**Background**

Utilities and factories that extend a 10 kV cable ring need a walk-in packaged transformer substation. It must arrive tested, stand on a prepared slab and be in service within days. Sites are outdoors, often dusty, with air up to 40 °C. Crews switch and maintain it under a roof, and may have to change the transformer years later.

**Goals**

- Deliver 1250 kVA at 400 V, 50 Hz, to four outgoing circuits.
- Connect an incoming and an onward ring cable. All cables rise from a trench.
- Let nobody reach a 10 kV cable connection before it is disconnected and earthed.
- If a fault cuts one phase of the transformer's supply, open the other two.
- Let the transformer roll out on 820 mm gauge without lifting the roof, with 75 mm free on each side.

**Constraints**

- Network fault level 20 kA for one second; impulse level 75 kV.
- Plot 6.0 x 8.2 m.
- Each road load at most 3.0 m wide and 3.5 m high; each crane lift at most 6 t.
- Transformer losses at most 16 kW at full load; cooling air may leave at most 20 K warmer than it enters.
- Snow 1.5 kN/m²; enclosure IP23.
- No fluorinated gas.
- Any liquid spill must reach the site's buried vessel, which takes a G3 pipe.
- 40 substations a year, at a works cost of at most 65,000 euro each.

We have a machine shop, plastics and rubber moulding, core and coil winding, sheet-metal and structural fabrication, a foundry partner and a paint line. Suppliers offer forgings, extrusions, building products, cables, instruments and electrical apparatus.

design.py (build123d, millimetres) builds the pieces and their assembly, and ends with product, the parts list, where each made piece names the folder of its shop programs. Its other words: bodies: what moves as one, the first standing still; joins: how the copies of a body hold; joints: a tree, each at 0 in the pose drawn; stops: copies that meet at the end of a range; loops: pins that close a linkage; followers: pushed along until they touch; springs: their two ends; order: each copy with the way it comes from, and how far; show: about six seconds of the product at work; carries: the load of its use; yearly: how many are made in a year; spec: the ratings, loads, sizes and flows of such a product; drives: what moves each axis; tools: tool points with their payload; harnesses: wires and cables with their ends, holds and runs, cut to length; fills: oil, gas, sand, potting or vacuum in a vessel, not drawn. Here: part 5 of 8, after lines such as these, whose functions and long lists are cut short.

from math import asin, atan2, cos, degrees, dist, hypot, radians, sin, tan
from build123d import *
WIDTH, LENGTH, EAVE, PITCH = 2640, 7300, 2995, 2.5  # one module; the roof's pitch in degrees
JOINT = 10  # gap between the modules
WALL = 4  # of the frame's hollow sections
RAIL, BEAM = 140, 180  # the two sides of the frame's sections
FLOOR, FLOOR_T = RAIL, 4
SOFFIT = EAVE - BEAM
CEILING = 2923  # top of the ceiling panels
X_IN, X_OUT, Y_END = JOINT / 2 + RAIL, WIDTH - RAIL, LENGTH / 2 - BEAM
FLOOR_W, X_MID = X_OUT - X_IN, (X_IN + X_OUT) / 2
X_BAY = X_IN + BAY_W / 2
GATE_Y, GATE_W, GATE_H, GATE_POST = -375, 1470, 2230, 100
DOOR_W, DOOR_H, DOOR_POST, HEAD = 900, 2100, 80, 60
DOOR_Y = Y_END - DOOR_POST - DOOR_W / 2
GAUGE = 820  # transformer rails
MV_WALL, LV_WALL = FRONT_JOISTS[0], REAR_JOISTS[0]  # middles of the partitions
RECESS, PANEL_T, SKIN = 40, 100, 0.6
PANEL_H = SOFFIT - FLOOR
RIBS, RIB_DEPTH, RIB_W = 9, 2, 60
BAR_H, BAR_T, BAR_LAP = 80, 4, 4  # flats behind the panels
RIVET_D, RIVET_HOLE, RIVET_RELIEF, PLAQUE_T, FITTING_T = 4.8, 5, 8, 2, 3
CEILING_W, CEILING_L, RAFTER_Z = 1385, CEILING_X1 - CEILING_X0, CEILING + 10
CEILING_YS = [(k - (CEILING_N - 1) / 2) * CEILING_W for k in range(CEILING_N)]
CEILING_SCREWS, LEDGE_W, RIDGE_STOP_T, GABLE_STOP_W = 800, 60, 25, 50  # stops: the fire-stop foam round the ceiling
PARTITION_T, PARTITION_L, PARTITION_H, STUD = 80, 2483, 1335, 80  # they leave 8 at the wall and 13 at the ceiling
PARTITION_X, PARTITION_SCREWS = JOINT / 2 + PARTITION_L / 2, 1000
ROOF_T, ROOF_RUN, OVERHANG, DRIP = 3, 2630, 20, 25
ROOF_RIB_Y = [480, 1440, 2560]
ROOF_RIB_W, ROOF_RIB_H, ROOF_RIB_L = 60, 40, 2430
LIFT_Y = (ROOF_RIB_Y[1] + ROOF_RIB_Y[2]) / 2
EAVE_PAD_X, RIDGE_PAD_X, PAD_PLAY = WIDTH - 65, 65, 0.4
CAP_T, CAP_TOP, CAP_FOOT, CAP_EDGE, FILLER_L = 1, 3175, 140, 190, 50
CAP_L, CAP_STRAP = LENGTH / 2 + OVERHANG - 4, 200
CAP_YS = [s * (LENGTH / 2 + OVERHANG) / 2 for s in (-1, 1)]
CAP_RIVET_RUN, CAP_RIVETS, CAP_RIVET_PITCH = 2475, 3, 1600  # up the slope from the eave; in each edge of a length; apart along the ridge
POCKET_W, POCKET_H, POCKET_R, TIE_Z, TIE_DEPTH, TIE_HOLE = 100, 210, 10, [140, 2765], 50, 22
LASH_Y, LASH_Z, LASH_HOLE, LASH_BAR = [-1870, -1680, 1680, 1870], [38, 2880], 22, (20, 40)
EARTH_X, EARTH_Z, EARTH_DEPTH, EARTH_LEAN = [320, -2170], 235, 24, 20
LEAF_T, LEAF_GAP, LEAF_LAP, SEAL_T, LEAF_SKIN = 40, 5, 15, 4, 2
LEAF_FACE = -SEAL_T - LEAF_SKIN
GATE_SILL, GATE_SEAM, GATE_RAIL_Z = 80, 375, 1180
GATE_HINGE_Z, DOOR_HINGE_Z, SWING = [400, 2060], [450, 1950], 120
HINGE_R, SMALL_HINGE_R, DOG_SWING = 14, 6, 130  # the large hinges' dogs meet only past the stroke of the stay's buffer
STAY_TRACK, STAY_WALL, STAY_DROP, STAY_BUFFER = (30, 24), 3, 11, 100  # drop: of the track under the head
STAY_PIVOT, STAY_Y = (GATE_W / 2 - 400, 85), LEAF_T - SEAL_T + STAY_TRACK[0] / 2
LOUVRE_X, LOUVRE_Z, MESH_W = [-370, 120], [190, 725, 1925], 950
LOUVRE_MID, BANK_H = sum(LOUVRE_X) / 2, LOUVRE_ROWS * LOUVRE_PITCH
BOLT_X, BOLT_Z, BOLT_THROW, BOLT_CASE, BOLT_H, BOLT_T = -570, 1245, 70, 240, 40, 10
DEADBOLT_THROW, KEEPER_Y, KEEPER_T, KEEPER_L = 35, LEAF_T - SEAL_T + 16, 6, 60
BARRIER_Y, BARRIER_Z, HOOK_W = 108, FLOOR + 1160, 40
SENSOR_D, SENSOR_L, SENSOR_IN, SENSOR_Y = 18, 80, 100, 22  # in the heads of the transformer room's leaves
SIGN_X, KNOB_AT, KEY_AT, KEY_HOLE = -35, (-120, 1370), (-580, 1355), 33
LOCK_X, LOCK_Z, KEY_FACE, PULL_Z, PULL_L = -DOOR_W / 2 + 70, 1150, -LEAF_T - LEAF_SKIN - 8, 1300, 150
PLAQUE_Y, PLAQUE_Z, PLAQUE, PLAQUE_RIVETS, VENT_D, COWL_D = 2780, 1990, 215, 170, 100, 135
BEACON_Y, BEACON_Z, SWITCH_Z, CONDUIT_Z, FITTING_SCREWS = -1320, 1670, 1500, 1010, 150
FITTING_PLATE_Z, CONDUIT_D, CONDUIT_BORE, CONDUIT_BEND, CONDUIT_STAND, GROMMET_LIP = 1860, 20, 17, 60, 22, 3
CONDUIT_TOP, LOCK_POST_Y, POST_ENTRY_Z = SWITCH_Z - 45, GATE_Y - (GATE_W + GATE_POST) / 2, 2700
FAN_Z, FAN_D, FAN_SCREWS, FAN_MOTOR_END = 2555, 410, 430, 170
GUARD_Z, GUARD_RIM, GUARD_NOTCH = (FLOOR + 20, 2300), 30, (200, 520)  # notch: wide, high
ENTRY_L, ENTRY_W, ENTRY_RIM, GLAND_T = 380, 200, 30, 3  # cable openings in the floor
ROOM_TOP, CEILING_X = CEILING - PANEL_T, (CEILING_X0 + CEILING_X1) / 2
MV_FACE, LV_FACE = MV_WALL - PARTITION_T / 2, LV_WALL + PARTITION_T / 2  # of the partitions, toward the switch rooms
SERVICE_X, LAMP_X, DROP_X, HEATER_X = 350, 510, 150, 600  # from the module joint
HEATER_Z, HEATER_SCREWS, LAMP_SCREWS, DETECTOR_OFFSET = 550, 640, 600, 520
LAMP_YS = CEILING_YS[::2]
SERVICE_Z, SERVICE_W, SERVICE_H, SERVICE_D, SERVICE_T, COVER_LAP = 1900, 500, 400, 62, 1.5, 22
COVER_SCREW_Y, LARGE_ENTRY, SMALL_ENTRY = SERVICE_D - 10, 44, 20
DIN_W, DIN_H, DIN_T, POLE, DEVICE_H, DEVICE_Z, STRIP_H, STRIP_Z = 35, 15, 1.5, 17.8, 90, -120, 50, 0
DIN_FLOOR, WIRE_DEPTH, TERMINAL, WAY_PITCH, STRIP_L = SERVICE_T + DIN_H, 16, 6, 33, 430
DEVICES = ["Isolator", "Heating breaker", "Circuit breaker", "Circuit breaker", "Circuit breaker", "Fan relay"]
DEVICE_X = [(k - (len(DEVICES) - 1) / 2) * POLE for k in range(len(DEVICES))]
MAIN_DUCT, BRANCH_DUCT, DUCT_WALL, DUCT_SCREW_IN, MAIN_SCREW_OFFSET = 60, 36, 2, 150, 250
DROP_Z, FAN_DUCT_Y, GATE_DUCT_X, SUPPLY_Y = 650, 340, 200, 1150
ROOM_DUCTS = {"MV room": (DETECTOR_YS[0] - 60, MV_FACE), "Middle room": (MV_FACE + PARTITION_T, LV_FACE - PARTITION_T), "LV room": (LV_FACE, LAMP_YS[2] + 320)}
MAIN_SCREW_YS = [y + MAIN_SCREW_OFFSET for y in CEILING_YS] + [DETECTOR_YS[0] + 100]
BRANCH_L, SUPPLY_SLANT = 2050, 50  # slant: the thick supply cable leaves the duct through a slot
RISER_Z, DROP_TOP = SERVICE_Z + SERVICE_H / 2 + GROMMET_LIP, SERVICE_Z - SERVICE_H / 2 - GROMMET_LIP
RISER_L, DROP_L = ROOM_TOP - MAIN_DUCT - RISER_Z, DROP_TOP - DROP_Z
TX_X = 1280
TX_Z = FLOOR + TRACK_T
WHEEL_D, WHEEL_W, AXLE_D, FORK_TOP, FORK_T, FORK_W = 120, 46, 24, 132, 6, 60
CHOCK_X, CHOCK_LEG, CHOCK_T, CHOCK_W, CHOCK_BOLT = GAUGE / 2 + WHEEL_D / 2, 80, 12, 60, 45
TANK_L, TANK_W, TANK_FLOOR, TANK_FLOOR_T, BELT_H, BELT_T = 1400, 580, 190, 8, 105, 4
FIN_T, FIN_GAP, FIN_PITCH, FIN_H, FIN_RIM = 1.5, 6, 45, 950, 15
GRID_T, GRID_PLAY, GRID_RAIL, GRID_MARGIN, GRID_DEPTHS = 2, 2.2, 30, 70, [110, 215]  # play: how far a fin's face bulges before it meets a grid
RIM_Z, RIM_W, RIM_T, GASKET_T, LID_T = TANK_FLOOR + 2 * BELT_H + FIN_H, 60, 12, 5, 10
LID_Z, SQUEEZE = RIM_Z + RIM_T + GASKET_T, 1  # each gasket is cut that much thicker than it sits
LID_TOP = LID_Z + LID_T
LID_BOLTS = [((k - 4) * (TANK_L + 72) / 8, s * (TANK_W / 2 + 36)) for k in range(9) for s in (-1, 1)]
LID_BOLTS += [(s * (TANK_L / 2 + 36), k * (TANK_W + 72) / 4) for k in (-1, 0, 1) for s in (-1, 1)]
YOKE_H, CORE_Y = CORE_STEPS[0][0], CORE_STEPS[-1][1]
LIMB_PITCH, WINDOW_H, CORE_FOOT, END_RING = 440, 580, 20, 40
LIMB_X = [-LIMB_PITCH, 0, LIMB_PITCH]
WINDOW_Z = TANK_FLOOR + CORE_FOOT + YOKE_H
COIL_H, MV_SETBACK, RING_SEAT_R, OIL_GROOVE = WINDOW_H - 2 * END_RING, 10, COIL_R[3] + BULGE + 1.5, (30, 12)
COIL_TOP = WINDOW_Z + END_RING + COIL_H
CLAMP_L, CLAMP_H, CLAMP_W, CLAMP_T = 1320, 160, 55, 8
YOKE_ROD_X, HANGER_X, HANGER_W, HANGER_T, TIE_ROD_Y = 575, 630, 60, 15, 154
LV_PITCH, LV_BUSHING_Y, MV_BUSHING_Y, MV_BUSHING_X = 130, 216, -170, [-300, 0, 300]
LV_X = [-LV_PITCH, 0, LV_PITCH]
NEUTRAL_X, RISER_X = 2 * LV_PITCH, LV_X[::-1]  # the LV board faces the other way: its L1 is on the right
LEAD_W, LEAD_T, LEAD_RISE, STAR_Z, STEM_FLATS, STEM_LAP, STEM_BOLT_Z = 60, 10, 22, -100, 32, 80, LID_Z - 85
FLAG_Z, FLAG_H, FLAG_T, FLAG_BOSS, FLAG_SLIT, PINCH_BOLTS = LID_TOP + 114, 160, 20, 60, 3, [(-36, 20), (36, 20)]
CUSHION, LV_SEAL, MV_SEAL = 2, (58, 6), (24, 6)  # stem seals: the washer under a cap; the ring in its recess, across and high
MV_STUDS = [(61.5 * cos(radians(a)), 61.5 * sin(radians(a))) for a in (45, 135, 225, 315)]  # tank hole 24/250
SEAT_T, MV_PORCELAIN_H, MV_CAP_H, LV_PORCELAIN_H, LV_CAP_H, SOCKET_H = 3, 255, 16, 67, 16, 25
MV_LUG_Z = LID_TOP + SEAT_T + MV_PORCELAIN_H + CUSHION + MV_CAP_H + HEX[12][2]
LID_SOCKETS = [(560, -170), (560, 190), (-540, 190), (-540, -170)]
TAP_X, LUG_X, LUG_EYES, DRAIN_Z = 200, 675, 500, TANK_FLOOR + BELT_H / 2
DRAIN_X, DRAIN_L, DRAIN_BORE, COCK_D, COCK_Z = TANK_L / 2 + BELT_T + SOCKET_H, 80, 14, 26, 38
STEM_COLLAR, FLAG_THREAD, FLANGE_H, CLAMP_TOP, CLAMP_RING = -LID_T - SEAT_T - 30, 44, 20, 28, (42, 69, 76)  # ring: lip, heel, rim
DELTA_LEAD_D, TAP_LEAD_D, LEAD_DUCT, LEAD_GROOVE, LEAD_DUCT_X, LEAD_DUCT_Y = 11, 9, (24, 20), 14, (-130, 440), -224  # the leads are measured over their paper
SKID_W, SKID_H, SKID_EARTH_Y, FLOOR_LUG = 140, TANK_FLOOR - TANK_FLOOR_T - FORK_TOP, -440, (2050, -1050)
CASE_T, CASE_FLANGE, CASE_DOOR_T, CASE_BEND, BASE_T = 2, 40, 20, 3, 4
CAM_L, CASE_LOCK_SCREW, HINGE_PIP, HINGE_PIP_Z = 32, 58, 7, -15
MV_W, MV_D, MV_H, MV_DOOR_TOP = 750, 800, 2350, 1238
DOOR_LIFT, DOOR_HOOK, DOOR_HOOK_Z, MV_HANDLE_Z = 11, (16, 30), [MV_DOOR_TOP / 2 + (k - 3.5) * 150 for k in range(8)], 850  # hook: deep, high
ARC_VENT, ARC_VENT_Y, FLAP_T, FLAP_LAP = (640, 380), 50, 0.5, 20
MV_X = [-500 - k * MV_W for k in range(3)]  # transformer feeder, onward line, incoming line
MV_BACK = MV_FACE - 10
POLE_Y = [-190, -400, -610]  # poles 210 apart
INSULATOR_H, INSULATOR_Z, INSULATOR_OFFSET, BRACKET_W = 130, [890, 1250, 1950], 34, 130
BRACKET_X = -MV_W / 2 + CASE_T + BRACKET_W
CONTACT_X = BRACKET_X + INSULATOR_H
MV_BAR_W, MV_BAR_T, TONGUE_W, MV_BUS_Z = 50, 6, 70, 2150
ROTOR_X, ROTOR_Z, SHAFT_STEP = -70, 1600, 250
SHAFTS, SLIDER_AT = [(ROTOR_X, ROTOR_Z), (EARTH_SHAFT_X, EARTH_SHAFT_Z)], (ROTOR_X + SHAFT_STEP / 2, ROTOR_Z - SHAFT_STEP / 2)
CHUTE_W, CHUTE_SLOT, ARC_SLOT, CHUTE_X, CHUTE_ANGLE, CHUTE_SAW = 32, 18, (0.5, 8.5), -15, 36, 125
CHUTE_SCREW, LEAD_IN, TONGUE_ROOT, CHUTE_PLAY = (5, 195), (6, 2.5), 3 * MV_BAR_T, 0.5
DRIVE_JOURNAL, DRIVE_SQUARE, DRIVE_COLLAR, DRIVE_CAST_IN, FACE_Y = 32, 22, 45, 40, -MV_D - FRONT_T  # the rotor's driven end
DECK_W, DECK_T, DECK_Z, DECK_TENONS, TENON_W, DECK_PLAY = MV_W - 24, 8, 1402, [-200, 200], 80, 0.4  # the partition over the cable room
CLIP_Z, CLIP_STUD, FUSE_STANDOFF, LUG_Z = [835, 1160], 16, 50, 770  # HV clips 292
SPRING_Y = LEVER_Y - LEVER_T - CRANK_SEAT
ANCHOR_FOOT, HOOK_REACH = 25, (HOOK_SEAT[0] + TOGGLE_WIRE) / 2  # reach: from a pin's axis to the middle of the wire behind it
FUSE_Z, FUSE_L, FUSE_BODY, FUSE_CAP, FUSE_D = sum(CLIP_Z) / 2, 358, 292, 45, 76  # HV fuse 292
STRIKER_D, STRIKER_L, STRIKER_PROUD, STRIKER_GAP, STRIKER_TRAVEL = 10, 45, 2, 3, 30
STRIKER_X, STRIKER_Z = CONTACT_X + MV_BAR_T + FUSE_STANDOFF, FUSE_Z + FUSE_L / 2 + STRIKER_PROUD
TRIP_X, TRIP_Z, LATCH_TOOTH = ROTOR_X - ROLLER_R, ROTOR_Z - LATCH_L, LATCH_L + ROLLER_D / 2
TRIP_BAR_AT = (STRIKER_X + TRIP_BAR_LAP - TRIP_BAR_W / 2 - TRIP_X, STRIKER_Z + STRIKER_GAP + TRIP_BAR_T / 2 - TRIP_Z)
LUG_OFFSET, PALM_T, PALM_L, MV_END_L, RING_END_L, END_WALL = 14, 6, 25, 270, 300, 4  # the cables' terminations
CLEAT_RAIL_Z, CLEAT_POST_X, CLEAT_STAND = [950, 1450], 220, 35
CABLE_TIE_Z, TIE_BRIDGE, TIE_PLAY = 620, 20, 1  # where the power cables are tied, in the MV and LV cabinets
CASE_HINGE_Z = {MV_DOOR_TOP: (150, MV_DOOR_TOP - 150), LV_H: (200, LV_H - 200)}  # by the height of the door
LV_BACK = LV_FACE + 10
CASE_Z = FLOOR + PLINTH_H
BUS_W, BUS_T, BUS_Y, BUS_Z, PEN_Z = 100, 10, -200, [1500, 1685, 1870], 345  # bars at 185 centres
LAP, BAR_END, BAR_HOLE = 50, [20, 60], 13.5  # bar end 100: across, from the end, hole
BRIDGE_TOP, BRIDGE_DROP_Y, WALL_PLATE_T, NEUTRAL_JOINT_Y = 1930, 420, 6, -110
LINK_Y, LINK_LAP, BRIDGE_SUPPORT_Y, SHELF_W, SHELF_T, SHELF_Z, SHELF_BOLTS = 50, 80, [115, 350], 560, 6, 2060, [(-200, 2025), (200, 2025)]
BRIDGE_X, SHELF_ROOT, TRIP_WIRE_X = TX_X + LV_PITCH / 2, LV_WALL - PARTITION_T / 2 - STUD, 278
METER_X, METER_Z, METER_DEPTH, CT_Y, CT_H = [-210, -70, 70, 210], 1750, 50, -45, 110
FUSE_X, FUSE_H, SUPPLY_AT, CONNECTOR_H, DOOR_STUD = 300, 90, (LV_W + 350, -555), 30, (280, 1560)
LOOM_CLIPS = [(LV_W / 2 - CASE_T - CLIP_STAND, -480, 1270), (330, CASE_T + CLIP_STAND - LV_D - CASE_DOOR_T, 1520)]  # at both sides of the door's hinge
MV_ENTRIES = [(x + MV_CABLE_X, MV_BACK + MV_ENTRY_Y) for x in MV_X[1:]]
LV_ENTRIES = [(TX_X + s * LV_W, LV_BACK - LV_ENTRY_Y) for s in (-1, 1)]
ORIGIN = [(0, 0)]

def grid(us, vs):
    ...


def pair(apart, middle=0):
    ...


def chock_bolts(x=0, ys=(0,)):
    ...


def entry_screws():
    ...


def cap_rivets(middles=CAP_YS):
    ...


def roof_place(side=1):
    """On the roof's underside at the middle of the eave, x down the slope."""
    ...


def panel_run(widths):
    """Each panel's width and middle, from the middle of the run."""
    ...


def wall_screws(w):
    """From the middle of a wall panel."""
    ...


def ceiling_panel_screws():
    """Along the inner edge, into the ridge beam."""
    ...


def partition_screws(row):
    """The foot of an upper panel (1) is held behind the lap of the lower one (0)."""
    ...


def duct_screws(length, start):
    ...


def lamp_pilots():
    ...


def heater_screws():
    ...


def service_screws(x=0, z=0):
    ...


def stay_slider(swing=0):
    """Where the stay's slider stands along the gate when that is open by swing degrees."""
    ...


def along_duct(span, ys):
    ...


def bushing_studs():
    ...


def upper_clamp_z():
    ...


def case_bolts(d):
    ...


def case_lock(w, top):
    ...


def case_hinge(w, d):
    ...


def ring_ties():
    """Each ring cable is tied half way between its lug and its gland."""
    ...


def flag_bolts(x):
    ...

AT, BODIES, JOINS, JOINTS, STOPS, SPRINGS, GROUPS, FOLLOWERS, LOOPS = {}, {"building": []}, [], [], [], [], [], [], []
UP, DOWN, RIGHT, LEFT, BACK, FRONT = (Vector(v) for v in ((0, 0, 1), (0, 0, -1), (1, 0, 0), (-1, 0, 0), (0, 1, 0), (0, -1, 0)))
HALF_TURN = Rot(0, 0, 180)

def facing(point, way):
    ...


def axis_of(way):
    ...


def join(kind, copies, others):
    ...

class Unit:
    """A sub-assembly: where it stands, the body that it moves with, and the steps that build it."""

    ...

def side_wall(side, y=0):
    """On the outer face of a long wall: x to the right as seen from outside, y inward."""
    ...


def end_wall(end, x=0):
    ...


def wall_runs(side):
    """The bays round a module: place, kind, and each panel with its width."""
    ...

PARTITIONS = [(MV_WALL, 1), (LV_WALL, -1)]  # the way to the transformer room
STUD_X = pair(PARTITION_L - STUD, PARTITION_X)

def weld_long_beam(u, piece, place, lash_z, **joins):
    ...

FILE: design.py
def weld_frame(u, side, f):
    turn = Rot(0, 0, 90 - 90 * side)
    eave = weld_long_beam(u, "Eave beam", turn * Pos(WIDTH - RAIL / 2, 0, SOFFIT + BEAM / 2), LASH_Z[1], weld=f["corner", -1] + f["corner", 1])
    ridge = f["ridge"] = u.put("Ridge beam", turn * Pos(X_IN - RAIL / 2, 0, CEILING + BEAM / 2), weld=f["joint post", -1] + f["joint post", 1])
    ledge = u.put("Ceiling ledge", turn * Pos(X_OUT, 0, ROOM_TOP), way=LEFT * side * 100, weld=eave)
    for y in [GATE_Y] if side > 0 else [-DOOR_Y, 0, DOOR_Y]:
        kind, w, h, post, hinge_z = ("Gate", GATE_W, GATE_H, GATE_POST, GATE_HINGE_Z) if side > 0 else ("Door", DOOR_W, DOOR_H, DOOR_POST, DOOR_HINGE_Z)
        wall, out = u.on(side_wall(side, y)), FRONT * 300
        posts = f["posts", y] = []
        for piece, x in zip(("Lock post" if side > 0 else "Door post", f"{kind} post"), pair(w + post)):
            posts += wall.put(piece, Pos(x, RAIL / 2, FLOOR), way=out, weld=f["side sill"] + eave)
        head = wall.put("Sensor head" if y == 0 else f"{kind} head", Pos(0, RAIL / 2, FLOOR + h + HEAD / 2), way=out, weld=posts)
        f["transom", y] = wall.put("Fan transom" if y == 0 else f"{kind} transom", Pos(0, 0, FLOOR + h), way=out, weld=posts + head + eave)
        f["pins", y] = wall.put("Hinge pin", *(Pos(*hinge_axis(w), z) for z in hinge_z), way=out, weld=posts[1:])
        if side > 0:
            wall.put("Bolt keeper", Pos(-w / 2 - LEAF_LAP - 25, 0, BOLT_Z), way=out, weld=posts[:1])
            wall.put("Gate drip", Pos(0, 0, GATE_SILL - 28), way=out, weld=f["side sill"])
            for x, onto in zip(pair(w - HOOK_W), posts):
                wall.put("Barrier hook", Pos(x, BARRIER_Y, BARRIER_Z), way=out, weld=[onto])
        wall.put("Door keeper", Pos(-w / 2, KEEPER_Y, KEY_AT[1] if side > 0 else LOCK_Z), way=out, weld=posts[:1])
    for end in (-1, 1):
        hand = "Right" if side * end < 0 else "Left"
        f["gable", end] = u.put(f"{hand} gable", Pos(side * X_BAY, end * LENGTH / 2, SOFFIT) * turn, weld=f["corner", end] + f["joint post", end])
        u.put("Earth lug", end_wall(end, -end * EARTH_X[side * end > 0]) * Pos(0, EARTH_DEPTH, FLOOR), weld=f["end sill", end])
        if side > 0:
            u.put("Tie spacer", Pos(0, end * (LENGTH / 2 - TIE_DEPTH), 0), way=LEFT * 60, weld=f["joint post", end])
    for end, (place, bay, _) in zip((-1, 1, 0, 0), wall_runs(side)):
        wall, bar = u.on(place * Pos(0, RAIL, 0)), f"{bay} panel bar"
        wall.put(bar, Pos(0, 0, FLOOR + BAR_H / 2), weld=f["end sill", end] if end else f[floor_at(side, place.position.Y)])
        if not end:
            wall.put(bar, Pos(0, 0, SOFFIT + BAR_LAP - BAR_H / 2), way=DOWN * 100, weld=ledge)
    for y, inward in PARTITIONS:
        for piece, x, onto in zip(("Partition stud", "Ridge prop"), STUD_X[::-1], (f["Drain" if side > 0 else "Middle"] + ledge, f["joint sill"] + ridge)):
            place = Pos(side * x, y + inward * (PARTITION_T + STUD) / 2, FLOOR) * Rot(0, 0, 90 - 90 * inward)
            f[piece, y] = u.put(piece, place, way=LEFT * side * WIDTH, weld=onto)
    if side > 0:
        rack = u.on(Pos(0, MV_WALL + PARTITION_T / 2 + STUD, 0))
        rack.put("Cleat rail", *(Pos(PARTITION_X, 0, z) for z in CLEAT_RAIL_Z), way=BACK * 200, weld=f["Ridge prop", MV_WALL] + f["Partition stud", MV_WALL])
        rack.put("Cleat post", Pos(CLEAT_POST_X, 0, FLOOR), way=BACK * 200, weld=f["Drain"])
        beam = u.put("Bridge beam", Pos(PARTITION_X, SHELF_ROOT + STUD / 2, SHELF_Z - STUD / 2), way=FRONT * 200, weld=f["Ridge prop", LV_WALL] + f["Partition stud", LV_WALL])
        u.put("Bridge shelf", Pos(BRIDGE_X, 0, 0), way=FRONT * 200, weld=beam)
    else:
        u.put("Mesh guard", Pos(-STUD_X[0], GATE_Y, sum(GUARD_Z) / 2), way=RIGHT * 200, weld=f["Ridge prop", MV_WALL] + f["Ridge prop", LV_WALL])
    u = u.on(turn)
    eave_pads = u.put("Eave lifting pad", *(Pos(EAVE_PAD_X, y, EAVE) for y in pair(2 * LIFT_Y)), weld=eave)
    ridge_pads = u.put("Ridge lifting pad", *(Pos(RIDGE_PAD_X, y, CEILING + BEAM) for y in pair(2 * LIFT_Y)), weld=ridge)
    pads = dict(zip(("Right lifting", "Left lifting"), zip(eave_pads, ridge_pads)))
    rib_ys = [s * y for s in (-1, 1) for y in ROOF_RIB_Y]
    under = {y: u.put("Rafter", Pos(X_MID, y - ROOF_RIB_W / 2, RAFTER_Z), weld=eave + ridge) for y in rib_ys}
    under.update({end * (LENGTH / 2 + OVERHANG): f["gable", end * side] for end in (-1, 1)})
    roof, seams, sheets = u.on(roof_place()), sorted(set(under) - {ROOF_RIB_Y[0]}), {}
    for end in (-1, 1):
        roof.put("Verge tube", Pos(0, end * (LENGTH + OVERHANG) / 2, -OVERHANG / 2), weld=f["gable", end * side])
    for piece, y0, y1 in zip(("Right verge", "Right lifting", "Right roof", "Middle roof", "Left lifting", "Left verge"), seams, seams[1:]):
        sheets[y0, y1], = u.put(f"{piece} sheet", roof_place() * Pos(0, (y0 + y1) / 2, 0), weld=[*(under[y][0] for y in under if y0 <= y <= y1), *pads.get(piece, ())])
    for y in sorted(rib_ys):
        roof.put("Roof rib", Pos(0, y, ROOF_T + ROOF_RIB_H / 2), weld=[sheet for (y0, y1), sheet in sheets.items() if y0 <= y <= y1])


def floor_at(side, y):
    return (("MV", "Rear"), ("Front", "LV"))[side > 0][y > 0]


def hinge_axis(w):
    return w / 2 + LEAF_LAP + HINGE_R + 2, LEAF_FACE - HINGE_R


def under_ceiling(x, y):
    """Front is down, and z runs to the front of the building."""
    return Pos(x, y, ROOM_TOP) * Rot(90, 0, 0)


def fit_ceiling(u, side):
    kinds = ["Ceiling", "Gate duct", "Ceiling", "Ceiling", "Ceiling"] if side > 0 else ["Lamp", "Duct", "Cross duct", "Duct", "Lamp"]
    for k in (2, 1, 0, 3, 4):  # each is lifted beside the ledge and pushed onto it; the middle ones go up in the front bay, and slide along it
        place, out = under_ceiling(side * CEILING_X, CEILING_YS[k]) * Rot(0, 90 + 90 * side, 0), [LEFT * side * LEDGE_W, DOWN * 400]
        u.put(f"{kinds[k]} panel", place, way=[FRONT * k * CEILING_W, *out] if k in (1, 2) else out)
        u.on(place).screw("Panel screw", FRONT, 0, ceiling_panel_screws(), 150)
    if side < 0:
        main = u.on(under_ceiling(-SERVICE_X, 0))
        for room, span in ROOM_DUCTS.items():
            main.put(f"{room} duct", way=FRONT * 200)
            main.screw("Sheet screw", FRONT, -DUCT_WALL, grid([0], along_duct(span, MAIN_SCREW_YS)), 200)


def fit_partitions(u, side):
    kinds = ["Heater", "Drop", "Bridge", "Partition"] if side > 0 else ["Cable", "Notched", "Heater", "Service"]
    for kind, ((y, inward), row) in zip(kinds, grid(PARTITIONS, (0, 1))):
        wall = u.on(Pos(side * PARTITION_X, y - inward * PARTITION_T / 2, FLOOR + (row + 0.5) * PARTITION_H) * Rot(0, 0, 90 - 90 * inward))
        wall.put(f"{kind} panel", way=LEFT * side * inward * WIDTH)
        wall.screw("Partition screw", FRONT, 0, partition_screws(row), 150)


def fit_duct(u, piece, length):
    """u lies at the duct's first end."""
    u.put(piece, Pos(0, 0, length / 2), way=FRONT * 200)
    u.screw("Sheet screw", FRONT, -DUCT_WALL, grid([0], duct_screws(length, 0)), 200)


SERVICE_PLACE = Pos(-SERVICE_X, LV_FACE, SERVICE_Z) * HALF_TURN


def fit_service_box(u):
    u = u.on(SERVICE_PLACE)
    box, out = u.aside(), FRONT * 150
    case, floor = box.put("Service case", HALF_TURN), box.on(Pos(0, -DIN_FLOOR, 0))
    rails = [floor.put(piece, Pos(0, 0, z), way=out, weld=case) for piece, z in (("Terminal rail", STRIP_Z), ("Device rail", DEVICE_Z))]  # spot welds
    floor.put("Terminal strip", Pos(0, 0, STRIP_Z), way=out, snap=rails[0])
    devices = [floor.put(piece, Pos(x, 0, DEVICE_Z), way=out, snap=rails[1])[0] for piece, x in zip(DEVICES, DEVICE_X)]
    box.put("Large grommet", facing((0, -MAIN_DUCT / 2, SERVICE_H / 2), DOWN), way=UP * 30)
    box.put("Small grommet", facing((DROP_X - SERVICE_X, -BRANCH_DUCT / 2, -SERVICE_H / 2), UP), way=DOWN * 30)
    u.fit("service box", box, out)
    u.screw("Sheet screw", FRONT, -SERVICE_T, service_screws(), 150)


def shut_service_box(u):
    u = u.on(SERVICE_PLACE)
    u.put("Service cover", Pos(0, -SERVICE_D - 2 * SERVICE_T, 0), way=FRONT * 150)
    for way in (LEFT, RIGHT):
        u.screw("Sheet screw", way, way.X * (SERVICE_W / 2 + SERVICE_T), [(-COVER_SCREW_Y, 0)], 30, [FRONT * 150])


def fit_services(u, side):
    wall = u.on(Pos(0, MV_FACE, 0) if side > 0 else Pos(0, LV_FACE, 0) * HALF_TURN)
    wall.put("Heater", Pos(HEATER_X, 0, HEATER_Z), way=FRONT * 300)
    wall.screw("Sheet screw", FRONT, -FITTING_T, heater_screws(), 150)
    if side > 0:
        fit_duct(wall.on(Pos(DROP_X, 0, DROP_Z)), "Branch duct", BRANCH_L)
        fit_duct(u.on(under_ceiling(GATE_DUCT_X, LOCK_POST_Y) * Rot(0, 90, 0)), "Branch duct", BRANCH_L)
        u.put("Door sensor", side_wall(1, GATE_Y) * sensor_place(GATE_W, GATE_H), way=[UP * 100, LEFT * 300])
        u.put("Post grommet", facing((X_OUT, LOCK_POST_Y, POST_ENTRY_Z), RIGHT), way=LEFT * 60)
        u.put("Conduit grommet", facing((WIDTH - RECESS + CONDUIT_STAND, LOCK_POST_Y - GATE_POST / 2, CONDUIT_Z), BACK), way=FRONT * 60)
    else:
        for y in LAMP_YS:
            ceiling = u.on(under_ceiling(-CEILING_X, y))
            for piece, z in (("Lamp", 0), ("Smoke detector", DETECTOR_OFFSET)):
                ceiling.put(piece, Pos(CEILING_X - LAMP_X, 0, z) * Rot(0, 90, 0), way=FRONT * 400)
            ceiling.screw("Sheet screw", FRONT, -FITTING_T, lamp_pilots(), 200)
        fit_duct(u.on(under_ceiling(-SERVICE_X - MAIN_DUCT / 2, FAN_DUCT_Y) * Rot(0, -90, 0)), "Branch duct", BRANCH_L)
        u.put("Door sensor", side_wall(-1) * sensor_place(DOOR_W, DOOR_H), way=[UP * 100, RIGHT * 300])
        fit_fan(u)
        fit_service_box(u)
        fit_duct(wall.on(Pos(SERVICE_X, 0, RISER_Z)), "Riser duct", RISER_L)
        fit_duct(wall.on(Pos(DROP_X, 0, DROP_Z)), "Drop duct", DROP_L)
        shut_service_box(u)


def fit_walls(u, side, f):
    for end, (place, bay, panels) in zip((-1, 1, 0, 0), wall_runs(side)):
        wall = u.on(place * Pos(0, RECESS, FLOOR + PANEL_H / 2))
        wall.put(f"{bay} bay seal", way=FRONT * 300, glue=f["end sill", end] if end else f["side sill"])
        for piece, (w, x) in zip(panels, panel_run(list(panels.values()))):
            wall.put(piece, Pos(x, 0, 0), way=[RIGHT * 400, FRONT * 300] if end and x < 0 else FRONT * 300)  # slid in behind the earth lug
            wall.on(Pos(x, 0, 0)).screw("Panel screw", FRONT, RIB_DEPTH * abs(end), wall_screws(w), 150)
    u.screw("Lashing bolt", RIGHT * side, side * WIDTH, grid(LASH_Y, LASH_Z))
    for x, y in LV_ENTRIES if side > 0 else MV_ENTRIES:
        kind, turn = ("LV gland", 180) if side > 0 else ("Gland", 90)
        entry = u.on(Pos(x, y, FLOOR) * Rot(0, 0, turn))
        entry.put(f"{kind} sheet")
        entry.put(f"{kind} plate", Pos(0, 0, GLAND_T))
        entry.screw("Bolt M6x16", UP, 2 * GLAND_T, entry_screws())


def hang_leaf(wall, leaf, name, w, swing, shut, wide_open, after):
    """shut, wide_open: the copies that meet at the two ends of the swing."""
    axis = (*hinge_axis(w), 0)
    wall.fit("leaf", leaf, [UP * 60, FRONT * 300], turn={"at": wall.point(*axis), "axis": [0, 0, 1], "angle": 100})
    wall.joint(name, "hinge", "building", axis, UP, [0, swing], [(0, shut), (swing, wide_open)], after=after)


def sensor_place(w, h):
    return Pos(SENSOR_IN - w / 2, SENSOR_Y, FLOOR + h)


def fit_gate(u, f):
    wall = u.on(side_wall(1, GATE_Y))
    leaf, out, y, z = wall.aside(body="gate"), FRONT * 100, LEAF_T / 2 - SEAL_T, FLOOR + GATE_H / 2
    rails = leaf.put("Gate rail", Pos(0, y, FLOOR + LEAF_GAP + LEAF_T / 2))
    stiles = leaf.put("Gate stile", *(Pos(x, y, z) for x in sorted([GATE_SEAM, *pair(GATE_W - 2 * LEAF_GAP - LEAF_T)])), weld=rails)
    rails += leaf.put("Gate rail", Pos(0, y, FLOOR + GATE_H - LEAF_GAP - LEAF_T / 2), weld=stiles)
    leaf.put("Gate lock rail", Pos(0, y, GATE_RAIL_Z), way=out, weld=stiles[:2])
    face = leaf.on(Pos(0, LEAF_FACE, 0))
    louvres = face.put("Louvre sheet", way=out, weld=stiles[:2] + rails)
    sheet = face.put("Gate sheet", way=out, weld=stiles[1:] + rails)
    face.put("Louvre visor", *(Pos(LOUVRE_MID, 0, z + BANK_H - 5) for z in LOUVRE_Z), way=out, weld=louvres)
    for piece in ("Lower louvre mesh", "Louvre mesh"):
        face.put(piece, Pos(0, LEAF_SKIN, 0), way=BACK * 100, weld=louvres)
    face.put("Gate knob", Pos(KNOB_AT[0], 0, KNOB_AT[1]), way=out, weld=louvres)
    case = face.put("Bolt case", Pos(BOLT_X, 0, BOLT_Z), way=out, weld=louvres)
    leaf.put("Hinge socket", *(Pos(*hinge_axis(GATE_W), z) for z in GATE_HINGE_Z), way=out, weld=sheet)
    seal = wall.put("Gate seal", Pos(0, 0, z), way=out, glue=f["posts", GATE_Y])
    key = leaf.on(Pos(KEY_AT[0], 0, KEY_AT[1]))
    lock = key.place("Gate lock", Location(), weld=louvres) + key.on(body="gate lock").place("Deadbolt", Location())
    key.step(lock, BACK * 100)
    for piece, x, z in (("Warning triangle", SIGN_X, 1790), ("Name plate", SIGN_X, 1720), ("Rating plate", SIGN_X, 1535), ("Caution plate", -505, 1492)):
        face.put(piece, Pos(x, 0, z), way=out, glue=louvres)
    wall.put("Barrier", Pos(0, BARRIER_Y, BARRIER_Z), way=[UP * 150, FRONT * 300], rests=["Barrier hook-1", "Barrier hook-2"])
    pivot, slider = Vector(*STAY_PIVOT, FLOOR + GATE_H), Vector(stay_slider(), STAY_Y, FLOOR + GATE_H - STAY_DROP)
    arm = leaf.on(Pos(pivot) * Rot(0, 0, degrees(atan2(slider.Y - pivot.Y, slider.X - pivot.X))), "gate stay")
    stay = leaf.place("Stay track", Pos(slider), weld=rails[1:]) + arm.place("Stay arm", Location())
    leaf.step(stay, BACK * 100)
    hang_leaf(wall, leaf, "gate", GATE_W, SWING, louvres + seal, stay, {"gate bolt": BOLT_THROW})
    wall.screw("Link screw", DOWN, pivot.Z, [STAY_PIVOT])  # goes in while the gate stands open, with thread locker
    arm.joint("gate stay", "hinge", "building", (0, 0, 0), UP)
    LOOPS.append({"between": ["gate", "gate stay"], "type": "slot", "at": wall.point(*slider), "axis": [0, 0, 1], "along": wall.way(RIGHT)})
    key.joint("gate lock", "slide", "gate", (0, KEEPER_Y, 0), LEFT, [0, DEADBOLT_THROW], holds_by=lock)
    bolt = wall.on(Pos(BOLT_X + BOLT_CASE / 2 - 20 - BOLT_THROW, LEAF_FACE - BOLT_T / 2 - 0.2, BOLT_Z), "gate bolt")
    bar = bolt.put("Gate bolt", way=RIGHT * 360)
    handle = bolt.put("Bolt handle", way=out, glue=bar)  # with thread locker
    bolt.joint("gate bolt", "slide", "gate", (0, 0, 0), RIGHT, [0, BOLT_THROW], [(0, handle + case), (BOLT_THROW, handle + case)])  # level: it stays where it is pushed


def fit_door(u, f, room, y):
    wall, name = u.on(side_wall(-1, y)), f"{room} door"
    leaf, inside, z = wall.aside(body=name), LEAF_T - SEAL_T, FLOOR + DOOR_H / 2
    sheet = leaf.put("Door sheet", Pos(0, LEAF_FACE, z))
    sockets = leaf.put("Hinge socket", *(Pos(*hinge_axis(DOOR_W), z) for z in DOOR_HINGE_Z), way=FRONT * 100, weld=sheet)
    leaf.put("Door handle", Pos(LOCK_X, LEAF_FACE, PULL_Z), way=FRONT * 100, weld=sheet)
    leaf.put("Door wool", Pos(0, -SEAL_T, z), way=BACK * 100, glue=sheet)
    leaf.put("Door pan", Pos(0, inside, z) * HALF_TURN, way=BACK * 100, weld=sheet)
    seal = wall.put("Door seal", Pos(0, 0, z), way=FRONT * 100, glue=f["posts", y])
    hang_leaf(wall, leaf, name, DOOR_W, DOG_SWING, sheet + seal, [sockets[0], f["pins", y][0]], {f"{room} handle": 80})
    lock, latch = (wall.on(Pos(LOCK_X, inside, LOCK_Z), body) for body in (name, f"{room} handle"))
    unit = lock.place("Door lock", Location()) + latch.place("Door latch", Location())
    lock.step(unit, BACK * WIDTH if y else [BACK * 400, UP * (GUARD_Z[1] + 200 - LOCK_Z), BACK * WIDTH])
    lock.screw("Sheet screw", BACK, 3, grid([0], pair(130)))
    latch.joint(f"{room} handle", "hinge", name, (0, 0, 0), BACK, [0, 80], holds_by=unit)
    if y:
        wall.put("Transom panel", Pos(0, 0, FLOOR + DOOR_H), way=[BACK * 200, DOWN * 600], glue=f["transom", y])


def fit_fan(u):
    wall = u.on(side_wall(-1) * Pos(0, -LEAF_SKIN, FAN_Z))
    wall.step(wall.place("Fan housing", Location()) + wall.on(body="fan").place("Fan impeller", Location()), FRONT * 300)
    wall.screw("Sheet screw", FRONT, -3, grid(pair(FAN_SCREWS), pair(FAN_SCREWS)))
    wall.joint("fan", "hinge", "building", (0, 0, 0), BACK)


def fit_outside(u):
    wall, out = u.on(side_wall(1) * Pos(0, RECESS, 0)), FRONT * 150
    for bay, y in zip(("Front", "Rear"), pair(2 * PLAQUE_Y)):
        plaque = wall.put("Plaque", Pos(y, 0, PLAQUE_Z), way=out)
        rivets = wall.screw("Plaque rivet", FRONT, -PLAQUE_T, grid([y], pair(PLAQUE_RIVETS, PLAQUE_Z)))
        join("stake", rivets, [*plaque, f"{bay} plaque panel-1"])
        wall.put("Wall vent", Pos(y, -PLAQUE_T, PLAQUE_Z), way=out, glue=plaque)  # bedded in sealant
    plate = wall.put("Fitting plate", Pos(BEACON_Y, 0, 0), way=out)
    face = wall.on(Pos(BEACON_Y, -PLAQUE_T, 0))
    join("stake", face.screw("Plaque rivet", FRONT, 0, grid(pair(FITTING_SCREWS), [FITTING_PLATE_Z])), [*plate, "Beacon panel-1"])
    face.put("Alarm beacon", Pos(0, 0, BEACON_Z), way=out)
    switch = face.put("Light switch", Pos(0, 0, SWITCH_Z), way=out)
    face.screw("Fitting rivet", FRONT, -FITTING_T, grid(pair(FITTING_SCREWS), (BEACON_Z, SWITCH_Z)))
    wall.put("Switch conduit", Pos(BEACON_Y, -CONDUIT_STAND, CONDUIT_TOP), way=[DOWN * 30, out], glue=switch)


def tie_modules(u):
    ties = grid(pair(LENGTH - 2 * TIE_DEPTH), TIE_Z)
    u.screw("Tie bolt", RIGHT, JOINT / 2 + WALL, ties, 70)
    u.screw("Nut M20", LEFT, -JOINT / 2 - WALL, ties)
    u.step(u.place("Fire stop", Location(), glue=["Cable panel-1", "Bridge panel-1"]), None, in_place="poured")
    u.put("Cable transit", Pos(MV_X[0], MV_BACK, CASE_Z), way=BACK * 200, glue=["Cable panel-1"])
    for end, sheets in ((-1, ("Right verge sheet-1", "Left verge sheet-2")), (1, ("Left verge sheet-1", "Right verge sheet-2"))):
        u.put("Ridge filler", Pos(0, end * (CAP_YS[1] + (CAP_L - FILLER_L) / 2), CAP_TOP), glue=sheets)
    caps = u.put("Ridge cap", *(Pos(0, y, CAP_TOP) for y in CAP_YS))
    u.put("Ridge strap", Pos(0, 0, CAP_TOP), glue=caps)
    for side in (1, -1):
        u.on(roof_place(side)).screw("Blind rivet", UP, ROOF_T + CAP_T, grid([-CAP_RIVET_RUN], cap_rivets()))
    for end, x in grid((-1, 1), EARTH_X):
        lug = u.on(end_wall(end, -end * x) * Pos(0, EARTH_DEPTH, EARTH_Z))
        lug.put("Earth strap", Rot(0, EARTH_LEAN, 0), way=FRONT * 100)
        lug.screw("Earth bolt", FRONT, -5, ORIGIN)

def build_tank(u):
    floor, forks = u.put("Tank floor", Pos(0, 0, TANK_FLOOR)), []
    for x in pair(GAUGE):
        skid = u.put("Skid", Pos(x, 0, FORK_TOP), way=DOWN * 200, weld=floor)
        forks += u.put("Wheel fork", *(Pos(x, y, WHEEL_D / 2) for y in pair(GAUGE)), way=DOWN * 100, weld=skid)
    lower = u.put("Tank belt", Pos(0, 0, DRAIN_Z) * HALF_TURN, weld=floor)
    lower += u.put("Drain belt", Pos(0, 0, DRAIN_Z), weld=floor + lower)
    walls = []
    for k, (piece, apart) in enumerate([("Side fin wall", TANK_W), ("End fin wall", TANK_L)] * 2):
        walls += u.put(piece, Rot(0, 0, 90 * k) * Pos(0, apart / 2, TANK_FLOOR + BELT_H), weld=[lower[k // 2]])
    join("weld", walls[::2], walls[1::2])
    for (wall, turn), depth in grid(zip(walls[::2], (Location(), HALF_TURN)), GRID_DEPTHS):
        u.on(turn).put("Fin grid", Pos(0, TANK_W / 2 + depth, TANK_FLOOR + BELT_H + FIN_H / 2), way=BACK * 300, weld=[wall])
    upper = u.put("Tank belt", Pos(0, 0, RIM_Z - BELT_H / 2) * HALF_TURN, weld=walls[:2])
    upper += u.put("Tank belt", Pos(0, 0, RIM_Z - BELT_H / 2), weld=walls[2:] + upper)
    u.put("Tank rim", Pos(0, 0, RIM_Z), weld=upper)
    u.put("Tank socket", facing((TANK_L / 2 + BELT_T, 0, DRAIN_Z), RIGHT), way=RIGHT * 100, weld=lower[1:])
    drain = u.on(Pos(DRAIN_X, 0, DRAIN_Z) * Rot(90, 90, 0))
    unit = drain.place("Drain valve", Location()) + drain.on(body="drain").place("Drain cock", Pos(0, 0, COCK_Z))
    drain.step(unit, UP * 60)
    drain.joint("drain", "hinge", "building", (0, 0, COCK_Z), BACK, [0, 90], holds_by=unit)
    u.put("Wheel", *(Pos(x, y, WHEEL_D / 2) for x, y in grid(pair(GAUGE), pair(GAUGE))), way=DOWN * 150)
    for fork, (x, y) in zip(forks, grid(pair(GAUGE), pair(GAUGE))):
        u.put("Axle", Pos(x, y, WHEEL_D / 2), way=BACK * 100, weld=[fork])
    u.put("Lid gasket", Pos(0, 0, RIM_Z + RIM_T))


def clamp_yoke(u, z, yoke, earthed=False):
    rods, web = grid(pair(2 * YOKE_ROD_X), [z]), CORE_Y + 2
    for turn, strip in ((Location(), earthed), (HALF_TURN, False)):
        side = u.on(turn * Pos(0, web, z))
        liner = side.put("Clamp liner", way=RIGHT * CLAMP_L, glue=yoke)  # varnish
        bench = side.aside() if strip else side
        clamp = bench.put("Yoke clamp", way=RIGHT * CLAMP_L, glue=liner)  # set in varnish; the yoke bolts carry the load
        if strip:
            bench.put("Core earth strip", Pos(LIMB_PITCH + 18, 0, 0), way=FRONT * 100, solder=clamp)  # brazed with a torch
            side.fit("earthed clamp", bench, RIGHT * CLAMP_L)
    u.screw("Yoke bolt", BACK, web + CLAMP_T, rods, 300)
    u.screw("Nut M16", FRONT, -web - CLAMP_T, rods)


def build_lid(u):
    top, down = u.on(Pos(0, 0, LID_TOP)), DOWN * 300
    lid = u.put("Tank lid", Pos(0, 0, LID_Z))
    insert = u.put("Lid insert", Pos(0, LV_BUSHING_Y, LID_Z), weld=lid)  # filler 309L
    u.put("Core hanger", *(Pos(x, 0, upper_clamp_z()) for x in pair(2 * HANGER_X)), way=down, weld=lid)
    top.put("Lid lug", *(Pos(x, 0, 0) for x in pair(2 * LUG_X)), weld=lid)
    join("weld", top.screw("Bushing stud", UP, 55 - LID_T - 2, bushing_studs()), lid)  # seal-welded underneath
    lv = lambda z: [Pos(x, LV_BUSHING_Y, z) for x in (*LV_X, NEUTRAL_X)]
    mv = lambda z: [Pos(x, MV_BUSHING_Y, SEAT_T + z) for x in MV_BUSHING_X]
    gasket = top.put("Bushing gasket", Pos(0, MV_BUSHING_Y, 0), glue=lid)
    top.put("LV bushing gasket", Pos(0, LV_BUSHING_Y, 0), glue=insert)
    top.put("LV bushing gasket", Pos(0, LV_BUSHING_Y, -LID_T - SEAT_T - SQUEEZE), way=down, glue=insert)
    top.put("LV porcelain", *lv(SEAT_T))
    top.put("LV under porcelain", *lv(STEM_COLLAR), way=down)
    top.put("LV stem", *lv(0), way=down)
    for piece, z in (("LV stem seal", 0), ("LV cap", CUSHION), ("Stem nut", CUSHION + LV_CAP_H)):
        top.put(piece, *lv(SEAT_T + LV_PORCELAIN_H + z))
    top.put("LV flag", *lv(FLAG_Z - LID_TOP))
    u.screw("Pinch bolt", FRONT, LV_BUSHING_Y - FLAG_BOSS / 2, [(x + dx, FLAG_Z + z) for x in (*LV_X, NEUTRAL_X) for dx, z in PINCH_BOLTS], 70)
    top.put("MV porcelain", *mv(0), glue=gasket)
    for turn, way in ((Rot(0, 0, 90), BACK), (Rot(0, 0, -90), FRONT)):
        top.put("Bushing clamp", *(p * turn for p in mv(0)), way=[UP * 50, way * 90])
    for k, outward in enumerate(MV_STUDS):
        top.screw("Nut M10", UP, SEAT_T + 28, bushing_studs()[k::4], 20, [Vector(outward) * 0.6])
    for k, place in enumerate(mv(0), 1):
        top.put("MV stem", place, way=DOWN * 450, glue=[f"MV porcelain-{k}"])
    for piece, z in (("MV stem seal", 0), ("MV cap", CUSHION), ("Nut M12", CUSHION + MV_CAP_H)):
        top.put(piece, *mv(MV_PORCELAIN_H + z))
    for piece, at in zip(("Oil gauge", "Thermometer", "Relief valve", "Filler plug"), LID_SOCKETS):
        top.screw(piece, UP, 0, [at], 200)
    tap, spindle = (u.on(Pos(TAP_X, 0, LID_Z), body) for body in (None, "tap switch"))
    unit = tap.place("Tap switch", Location()) + spindle.place("Tap spindle", Location())
    tap.step(unit, down)
    tap.screw("Tap nut", UP, LID_T, ORIGIN)
    spindle.put("Tap knob", Pos(0, 0, 28), press=unit[1:])  # a grub screw holds it on the square
    tap.joint("tap switch", "hinge", "building", (0, 0, 0), UP, [-60, 60], holds_by=unit)


def build_active_part(u):
    limbs, over = lambda z: [Pos(x, 0, z) for x in LIMB_X], UP * 700
    core = u.put("Core yoke", Pos(0, 0, WINDOW_Z) * Rot(180, 0, 0))
    left, middle, right = limbs(WINDOW_Z)
    legs = u.put("Outer limb", left * HALF_TURN, right, glue=core) + u.put("Middle limb", middle, glue=core)  # interleaved and clamped, and the edges varnished
    u.put("Core foot", Pos(0, 0, TANK_FLOOR), way=DOWN * 100, glue=core)
    clamp_yoke(u, WINDOW_Z - CLAMP_H / 2, core)
    starts = []
    for hand, place in zip(("Left", "Middle", "Right"), limbs(COIL_TOP - COIL_H)):
        coil = u.aside(place)
        former = coil.put("Coil former")
        starts += coil.put("Start bar", way=BACK * 200, glue=former)
        inner = coil.put("LV winding", way=over, glue=former, weld=starts[-1:])
        coil.put(f"{hand} coil lead", Pos(0, 0, COIL_H), way=BACK * 200, weld=inner)
        for piece, z in (("Coil barrier", 0), ("MV winding", MV_SETBACK)):
            inner = coil.put(piece, Pos(0, 0, z), way=-over, glue=inner)
        coil.put("Lower press ring", way=DOWN * 200, glue=inner)  # bonded on before drying; the coil is lifted by it
        u.fit("coil", coil, UP * 900)
    u.put("Star bar", Pos(0, 0, COIL_TOP - COIL_H), way=[BACK * 31, DOWN * 210, BACK * 200], weld=starts)
    board = u.put("Press board", Pos(0, 0, COIL_TOP), way=over)
    yoke = u.put("Core yoke", Pos(0, 0, WINDOW_Z + WINDOW_H), glue=legs)  # laid in sheet by sheet, clamped and varnished
    clamp_yoke(u, upper_clamp_z(), yoke, earthed=True)
    u.put("Lead duct", Pos(0, LEAD_DUCT_Y, COIL_TOP + END_RING), way=FRONT * 200, glue=board)  # casein glue, as for all pressboard in the oil
    ties, low, high = grid(pair(LIMB_PITCH), pair(2 * TIE_ROD_Y)), WINDOW_Z - CLAMP_H, WINDOW_Z + WINDOW_H + CLAMP_H
    u.screw("Tie rod", UP, high, ties, 1000)
    u.screw("Nut M16", DOWN, low, ties)
    lid = u.aside()
    build_lid(lid)
    u.fit("lid", lid, UP * 400)
    for side, stems in ((1, LV_X), (-1, [NEUTRAL_X])):
        u.screw("Hanger bolt", BACK * side, side * (CORE_Y + 2 + CLAMP_T), grid(pair(2 * HANGER_X), [upper_clamp_z()]), 40)
        u.screw("Lead bolt", BACK * side, LV_BUSHING_Y + side * (STEM_FLATS / 2 + LEAD_T), grid(stems, [STEM_BOLT_Z]), 50)


def bolt_bars(u, way, face, grip, at, then=()):
    """M12 bolts through a lap of bars, with conical-washer nuts; face: where their heads bear."""
    length = 5 * round((grip + 19) / 5)
    u.screw(f"Bolt M12x{length}", way, face, at, length + 5, then)
    u.screw("Bar nut", -way, face - sum(way) * grip, at, 25, then)


def clamp_bars(u, plate, way, face, grip, at, then=()):
    """Conical-washer bolts through a lap of bars into a tapped plate, where no spanner gets behind them."""
    k, middle = axis_of(way), [sum(v) / len(at) for v in zip(*at)]
    back = Plane((*middle[:k], face - sum(way) * grip, *middle[k:]), x_dir=RIGHT, z_dir=-way)
    u.put(plate, Location(back), way=[way * -25, *then] if then else way * -25)
    return u.screw(f"Bar bolt {grip + 15}", way, face, at, grip + 20, then)


TX_PLACE, LV_PLACE = Pos(TX_X, GATE_Y, TX_Z), Pos(TX_X, LV_BACK, CASE_Z) * HALF_TURN


def fit_transformer(u, f):
    u = u.on(TX_PLACE)
    whole, active = u.aside(), u.aside()
    build_tank(whole)
    build_active_part(active)
    whole.fit("active part", active, UP * 1300)
    whole.screw("Bolt M12x30", UP, LID_TOP, LID_BOLTS)
    u.fit("transformer", whole, RIGHT * 2400)
    for k in range(4):
        join("rests", [f"Wheel-{k + 1}"], [f["tracks"][k % 2]])
    u.put("Wheel chock", *(Pos(CHOCK_X, y, 0) for y in pair(GAUGE)), way=UP * 40)
    u.screw("Bolt M10x30", UP, CHOCK_T, chock_bolts(0, pair(GAUGE)), 110)
    u.screw("Earth bolt", RIGHT, (GAUGE + SKID_W) / 2, [(SKID_EARTH_Y, FORK_TOP + SKID_H / 2)])
    u.screw("Earth bolt", RIGHT, FLOOR_LUG[0] - TX_X, [(FLOOR_LUG[1] - GATE_Y, EARTH_Z - TX_Z)])
    u.put("MV termination", *(Location(Plane((x, MV_BUSHING_Y, MV_LUG_Z), x_dir=UP, z_dir=BACK)) for x in MV_BUSHING_X))
    u.screw("Bar nut", UP, MV_LUG_Z + PALM_T, grid(MV_BUSHING_X, [MV_BUSHING_Y]))
    for x in (*LV_X, NEUTRAL_X):
        u.put("Flexible link", Pos(x, 0, 0), way=[FRONT * 100, UP * 300])
        clamp_bars(u, "Flag plate", FRONT, LV_BUSHING_Y - 1.5 * FLAG_T, 2 * FLAG_T, flag_bolts(x))
        grip = FLAG_T + BUS_T * (1 if x == NEUTRAL_X else 2)
        clamp_bars(u, "Pad plate", UP, BRIDGE_TOP - TX_Z + FLAG_T / 2 + BUS_T, grip, grid(pair(LAP, x), [LINK_Y - GATE_Y]))


def weld_case(u, kind, back, w, d, h, door_top, x):
    """x: its place in the row."""
    sides = [u.put(f"{kind} end side" if s * x > 0 else f"{kind} side", Pos(s * w / 2, -d / 2, 0) * Rot(0, 0, 90 + 90 * s))[0] for s in (-1, 1)]
    back = u.put(back, Pos(0, -CASE_T, 0), way=UP * h, weld=sides)
    top = u.put("LV supply top" if kind == "LV" and x > 0 else f"{kind} top", Pos(0, -d / 2, h), weld=sides + back)
    if kind == "MV":
        u.put("Arc flap", Pos(0, ARC_VENT_Y - d / 2, h), weld=top)
    pins = u.put("Case hinge pin", *(Pos(*case_hinge(w, d), z) for z in CASE_HINGE_Z[door_top]), way=FRONT * 50, weld=sides[1:])
    return sides, back, pins


def bolt_down(u, w, d):
    u.screw("Bolt M10x16", UP, BASE_T, case_bolts(d), then=[FRONT * (d + 100)])


def hang_case_door(u, name, piece, w, d, top, pins, after=(), front=None):
    """front: the copy that ends the lift of a hooked door."""
    door, axis, face = u.aside(body=name), (*case_hinge(w, d), 0), -d - CASE_DOOR_T
    leaf = door.put(piece, Pos(0, face, 0))
    if piece == "LV incomer door":
        door.put("Panel meter", *(Pos(x, face, METER_Z) for x in METER_X), way=FRONT * 100, snap=leaf)
        join("press", door.screw("Door stud", FRONT, face, [DOOR_STUD]), leaf)
        door.put("Loom clip", Pos(LOOM_CLIPS[1]), way=BACK * 50, glue=leaf)
        door.screw("Nut M6", BACK, face + CASE_T, [DOOR_STUD])
    knuckles, after = [Pos(*axis[:2], z) for z in CASE_HINGE_Z[top]], {**dict(after), f"{name} lock": 90}
    if front:  # it is hooked in before its sockets are tacked, so that hooks and hinges agree, and lifted off again for coating
        door.put("Door handle", Pos(0, face, MV_HANDLE_Z) * Rot(0, 90, 0), way=FRONT * 100, weld=leaf)
        u.fit("case door", door, [UP * DOOR_LIFT, FRONT * 300])
        hinge = [u.on(body=name).put("Case hinge socket", *knuckles, way=[UP * 45, FRONT * 300], weld=leaf)[0], pins[0]]
        u.joint(name, "turn-slide", "building", axis, UP, {"slide": [0, DOOR_LIFT], "turn": [0, SWING]}, after={**after, f"{name}.slide": DOOR_LIFT}, holds_by="hand")  # its weight drops it onto its hooks
        STOPS.extend({"joint": f"{name}.{way}", "at": end, "between": between} for way, end, between in (("slide", 0, hinge), ("slide", DOOR_LIFT, leaf + front), ("turn", SWING, hinge)))
    else:
        sockets = door.put("Case hinge socket", *knuckles, way=FRONT * 50, weld=leaf)
        u.fit("case door", door, [UP * 45, FRONT * 100], turn={"at": u.point(*axis), "axis": [0, 0, 1], "angle": 90})
        u.joint(name, "hinge", "building", axis, UP, [0, SWING], [(SWING, [sockets[0], pins[0]])], after=after)
    x, z = case_lock(w, top)
    lock, cam = (u.on(Pos(x, face + CASE_T, z) * Rot(90, 0, 0), body) for body in (name, f"{name} lock"))
    unit = lock.place("Case lock", Location()) + cam.place("Case cam", Location())
    lock.step(unit, UP * 200, turn={"at": lock.point(0, 0, 0), "axis": lock.way(UP), "angle": 90})
    lock.screw("Sheet screw", UP, CASE_T + 4, [(0, -CASE_LOCK_SCREW)], 150)
    cam.joint(f"{name} lock", "hinge", name, (0, 0, 0), UP, [0, 90], holds_by=unit)


def termination_end(piece, k, x=LUG_OFFSET, rise=0):
    """The copy, and a unit on it where the cable comes out."""
    return f"{piece}-{k + 1}", Unit(AT[piece][k] * Pos(x, 0, rise - (RING_END_L if piece == "Ring termination" else MV_END_L)))


def insulator_levels(fused):
    return INSULATOR_Z if fused else INSULATOR_Z[1:]


def fit_poles(u, fused, back):
    stands = [y + INSULATOR_OFFSET for y in POLE_Y]
    for z in insulator_levels(fused):
        u.screw("Post insulator" if fused or z > DECK_Z else "Sensing insulator", RIGHT, BRACKET_X, grid(stands, [z]))
    for y in POLE_Y:
        pole = u.aside(Pos(0, y, 0))
        pole.put("Upper contact", Pos(CONTACT_X, 0, 0))
        chute = pole.on(Pos(ROTOR_X, 0, ROTOR_Z))
        chute.put("Arc chute", way=RIGHT * 100)
        chute.screw("Chute screw", FRONT, -CHUTE_W / 2, [CHUTE_SCREW])
        u.fit("upper contact", pole, RIGHT * 100)
    fingers = fit_trip_shaft(u) if fused else []
    deck = u.put("Switch deck", Pos(0, 0, DECK_Z), way=FRONT * 900, glue=back)  # its tenons are bedded in sealant
    u.put("Lower contact", *(Pos(CONTACT_X, y, 0) for y in POLE_Y), way=[DOWN * 70, RIGHT * 100])
    u.put("Lower chute", *(Pos(ROTOR_X, y, ROTOR_Z) for y in POLE_Y), way=[UP * 65, RIGHT * 100], glue=deck)  # epoxy
    if fused:
        u.put("Cable terminal", *(Pos(CONTACT_X, y, 0) for y in POLE_Y), way=RIGHT * 100)
        u.on(Pos(TRIP_X, 0, TRIP_Z), "trip shaft").put("Trip bar", Pos(TRIP_BAR_AT[0], 0, TRIP_BAR_AT[1]), way=FRONT * MV_D, glue=fingers)
    face = CONTACT_X + MV_BAR_T
    u.screw("Contact bolt", RIGHT, face, grid(stands, insulator_levels(fused)), 150, [FRONT * MV_D])
    if fused:
        clips = u.put("Fuse clip", *(Pos(face, y, z) for y, z in grid(stands, CLIP_Z)), way=RIGHT * 100)
        u.screw("Nut M10", LEFT, CONTACT_X, grid(stands, CLIP_Z), 25)
        for k, y in enumerate(stands):
            striker = u.on(Pos(STRIKER_X, y, STRIKER_Z), f"striker {k + 1}")
            unit = u.place("MV fuse", Pos(STRIKER_X, y, FUSE_Z), clamp=clips[2 * k:2 * k + 2]) + striker.place("Fuse striker", Location())
            u.step(unit, [RIGHT * 100, FRONT * MV_D])
            striker.joint(striker.body, "slide", "building", (0, 0, 0), UP, [0, STRIKER_TRAVEL], holds_by=unit)
        u.screw("Bolt M12x30", LEFT, CONTACT_X, grid(stands, [LUG_Z]), 35, [FRONT * MV_D])
        u.put("MV termination", *(Pos(face, y, LUG_Z) for y in stands), way=[RIGHT * 100, FRONT * MV_D])
        u.screw("Bar nut", RIGHT, face + PALM_T, grid(stands, [LUG_Z]), 100, [FRONT * MV_D])
    else:
        leans = [degrees(atan2(tie - y, (CLIP_Z[1] - CABLE_TIE_Z + RING_END_L) / 2)) for y, tie in zip(stands, ring_ties())]
        u.put("Ring termination", *(Pos(face, y, CLIP_Z[1]) * Rot(lean, 0, 0) for y, lean in zip(stands, leans)), way=[RIGHT * 100, FRONT * MV_D])
        u.screw("Contact bolt", RIGHT, face + PALM_T, grid(stands, CLIP_Z[1:]))
        u.screw("Nut M10", LEFT, CONTACT_X, grid(stands, CLIP_Z[1:]), 25)


BETWEEN_SHAFTS = Pos(SLIDER_AT[0], 0, SLIDER_AT[1]) * Rot(0, 45, 0)


def on_front(at, y=FACE_Y):
    return facing((at[0], y, at[1]), FRONT)


def hook_spring(u, piece, body, pins, reaches=(HOOK_REACH, HOOK_REACH), y=SPRING_Y, anchored="building", out=FRONT * 150):
    """From a pin on the anchored body to one on the body named."""
    a, b = (Vector(x, y, z) for x, z in pins)
    way = (b - a).normalized()
    a, b = a - way * reaches[0], b + way * reaches[1]
    spring, = u.put(piece, Location(Plane(a, x_dir=BACK.cross(way), z_dir=way)), way=out)
    SPRINGS.append({"copy": spring, "from": [anchored, u.point(*a)], "to": [body, u.point(*b)]})
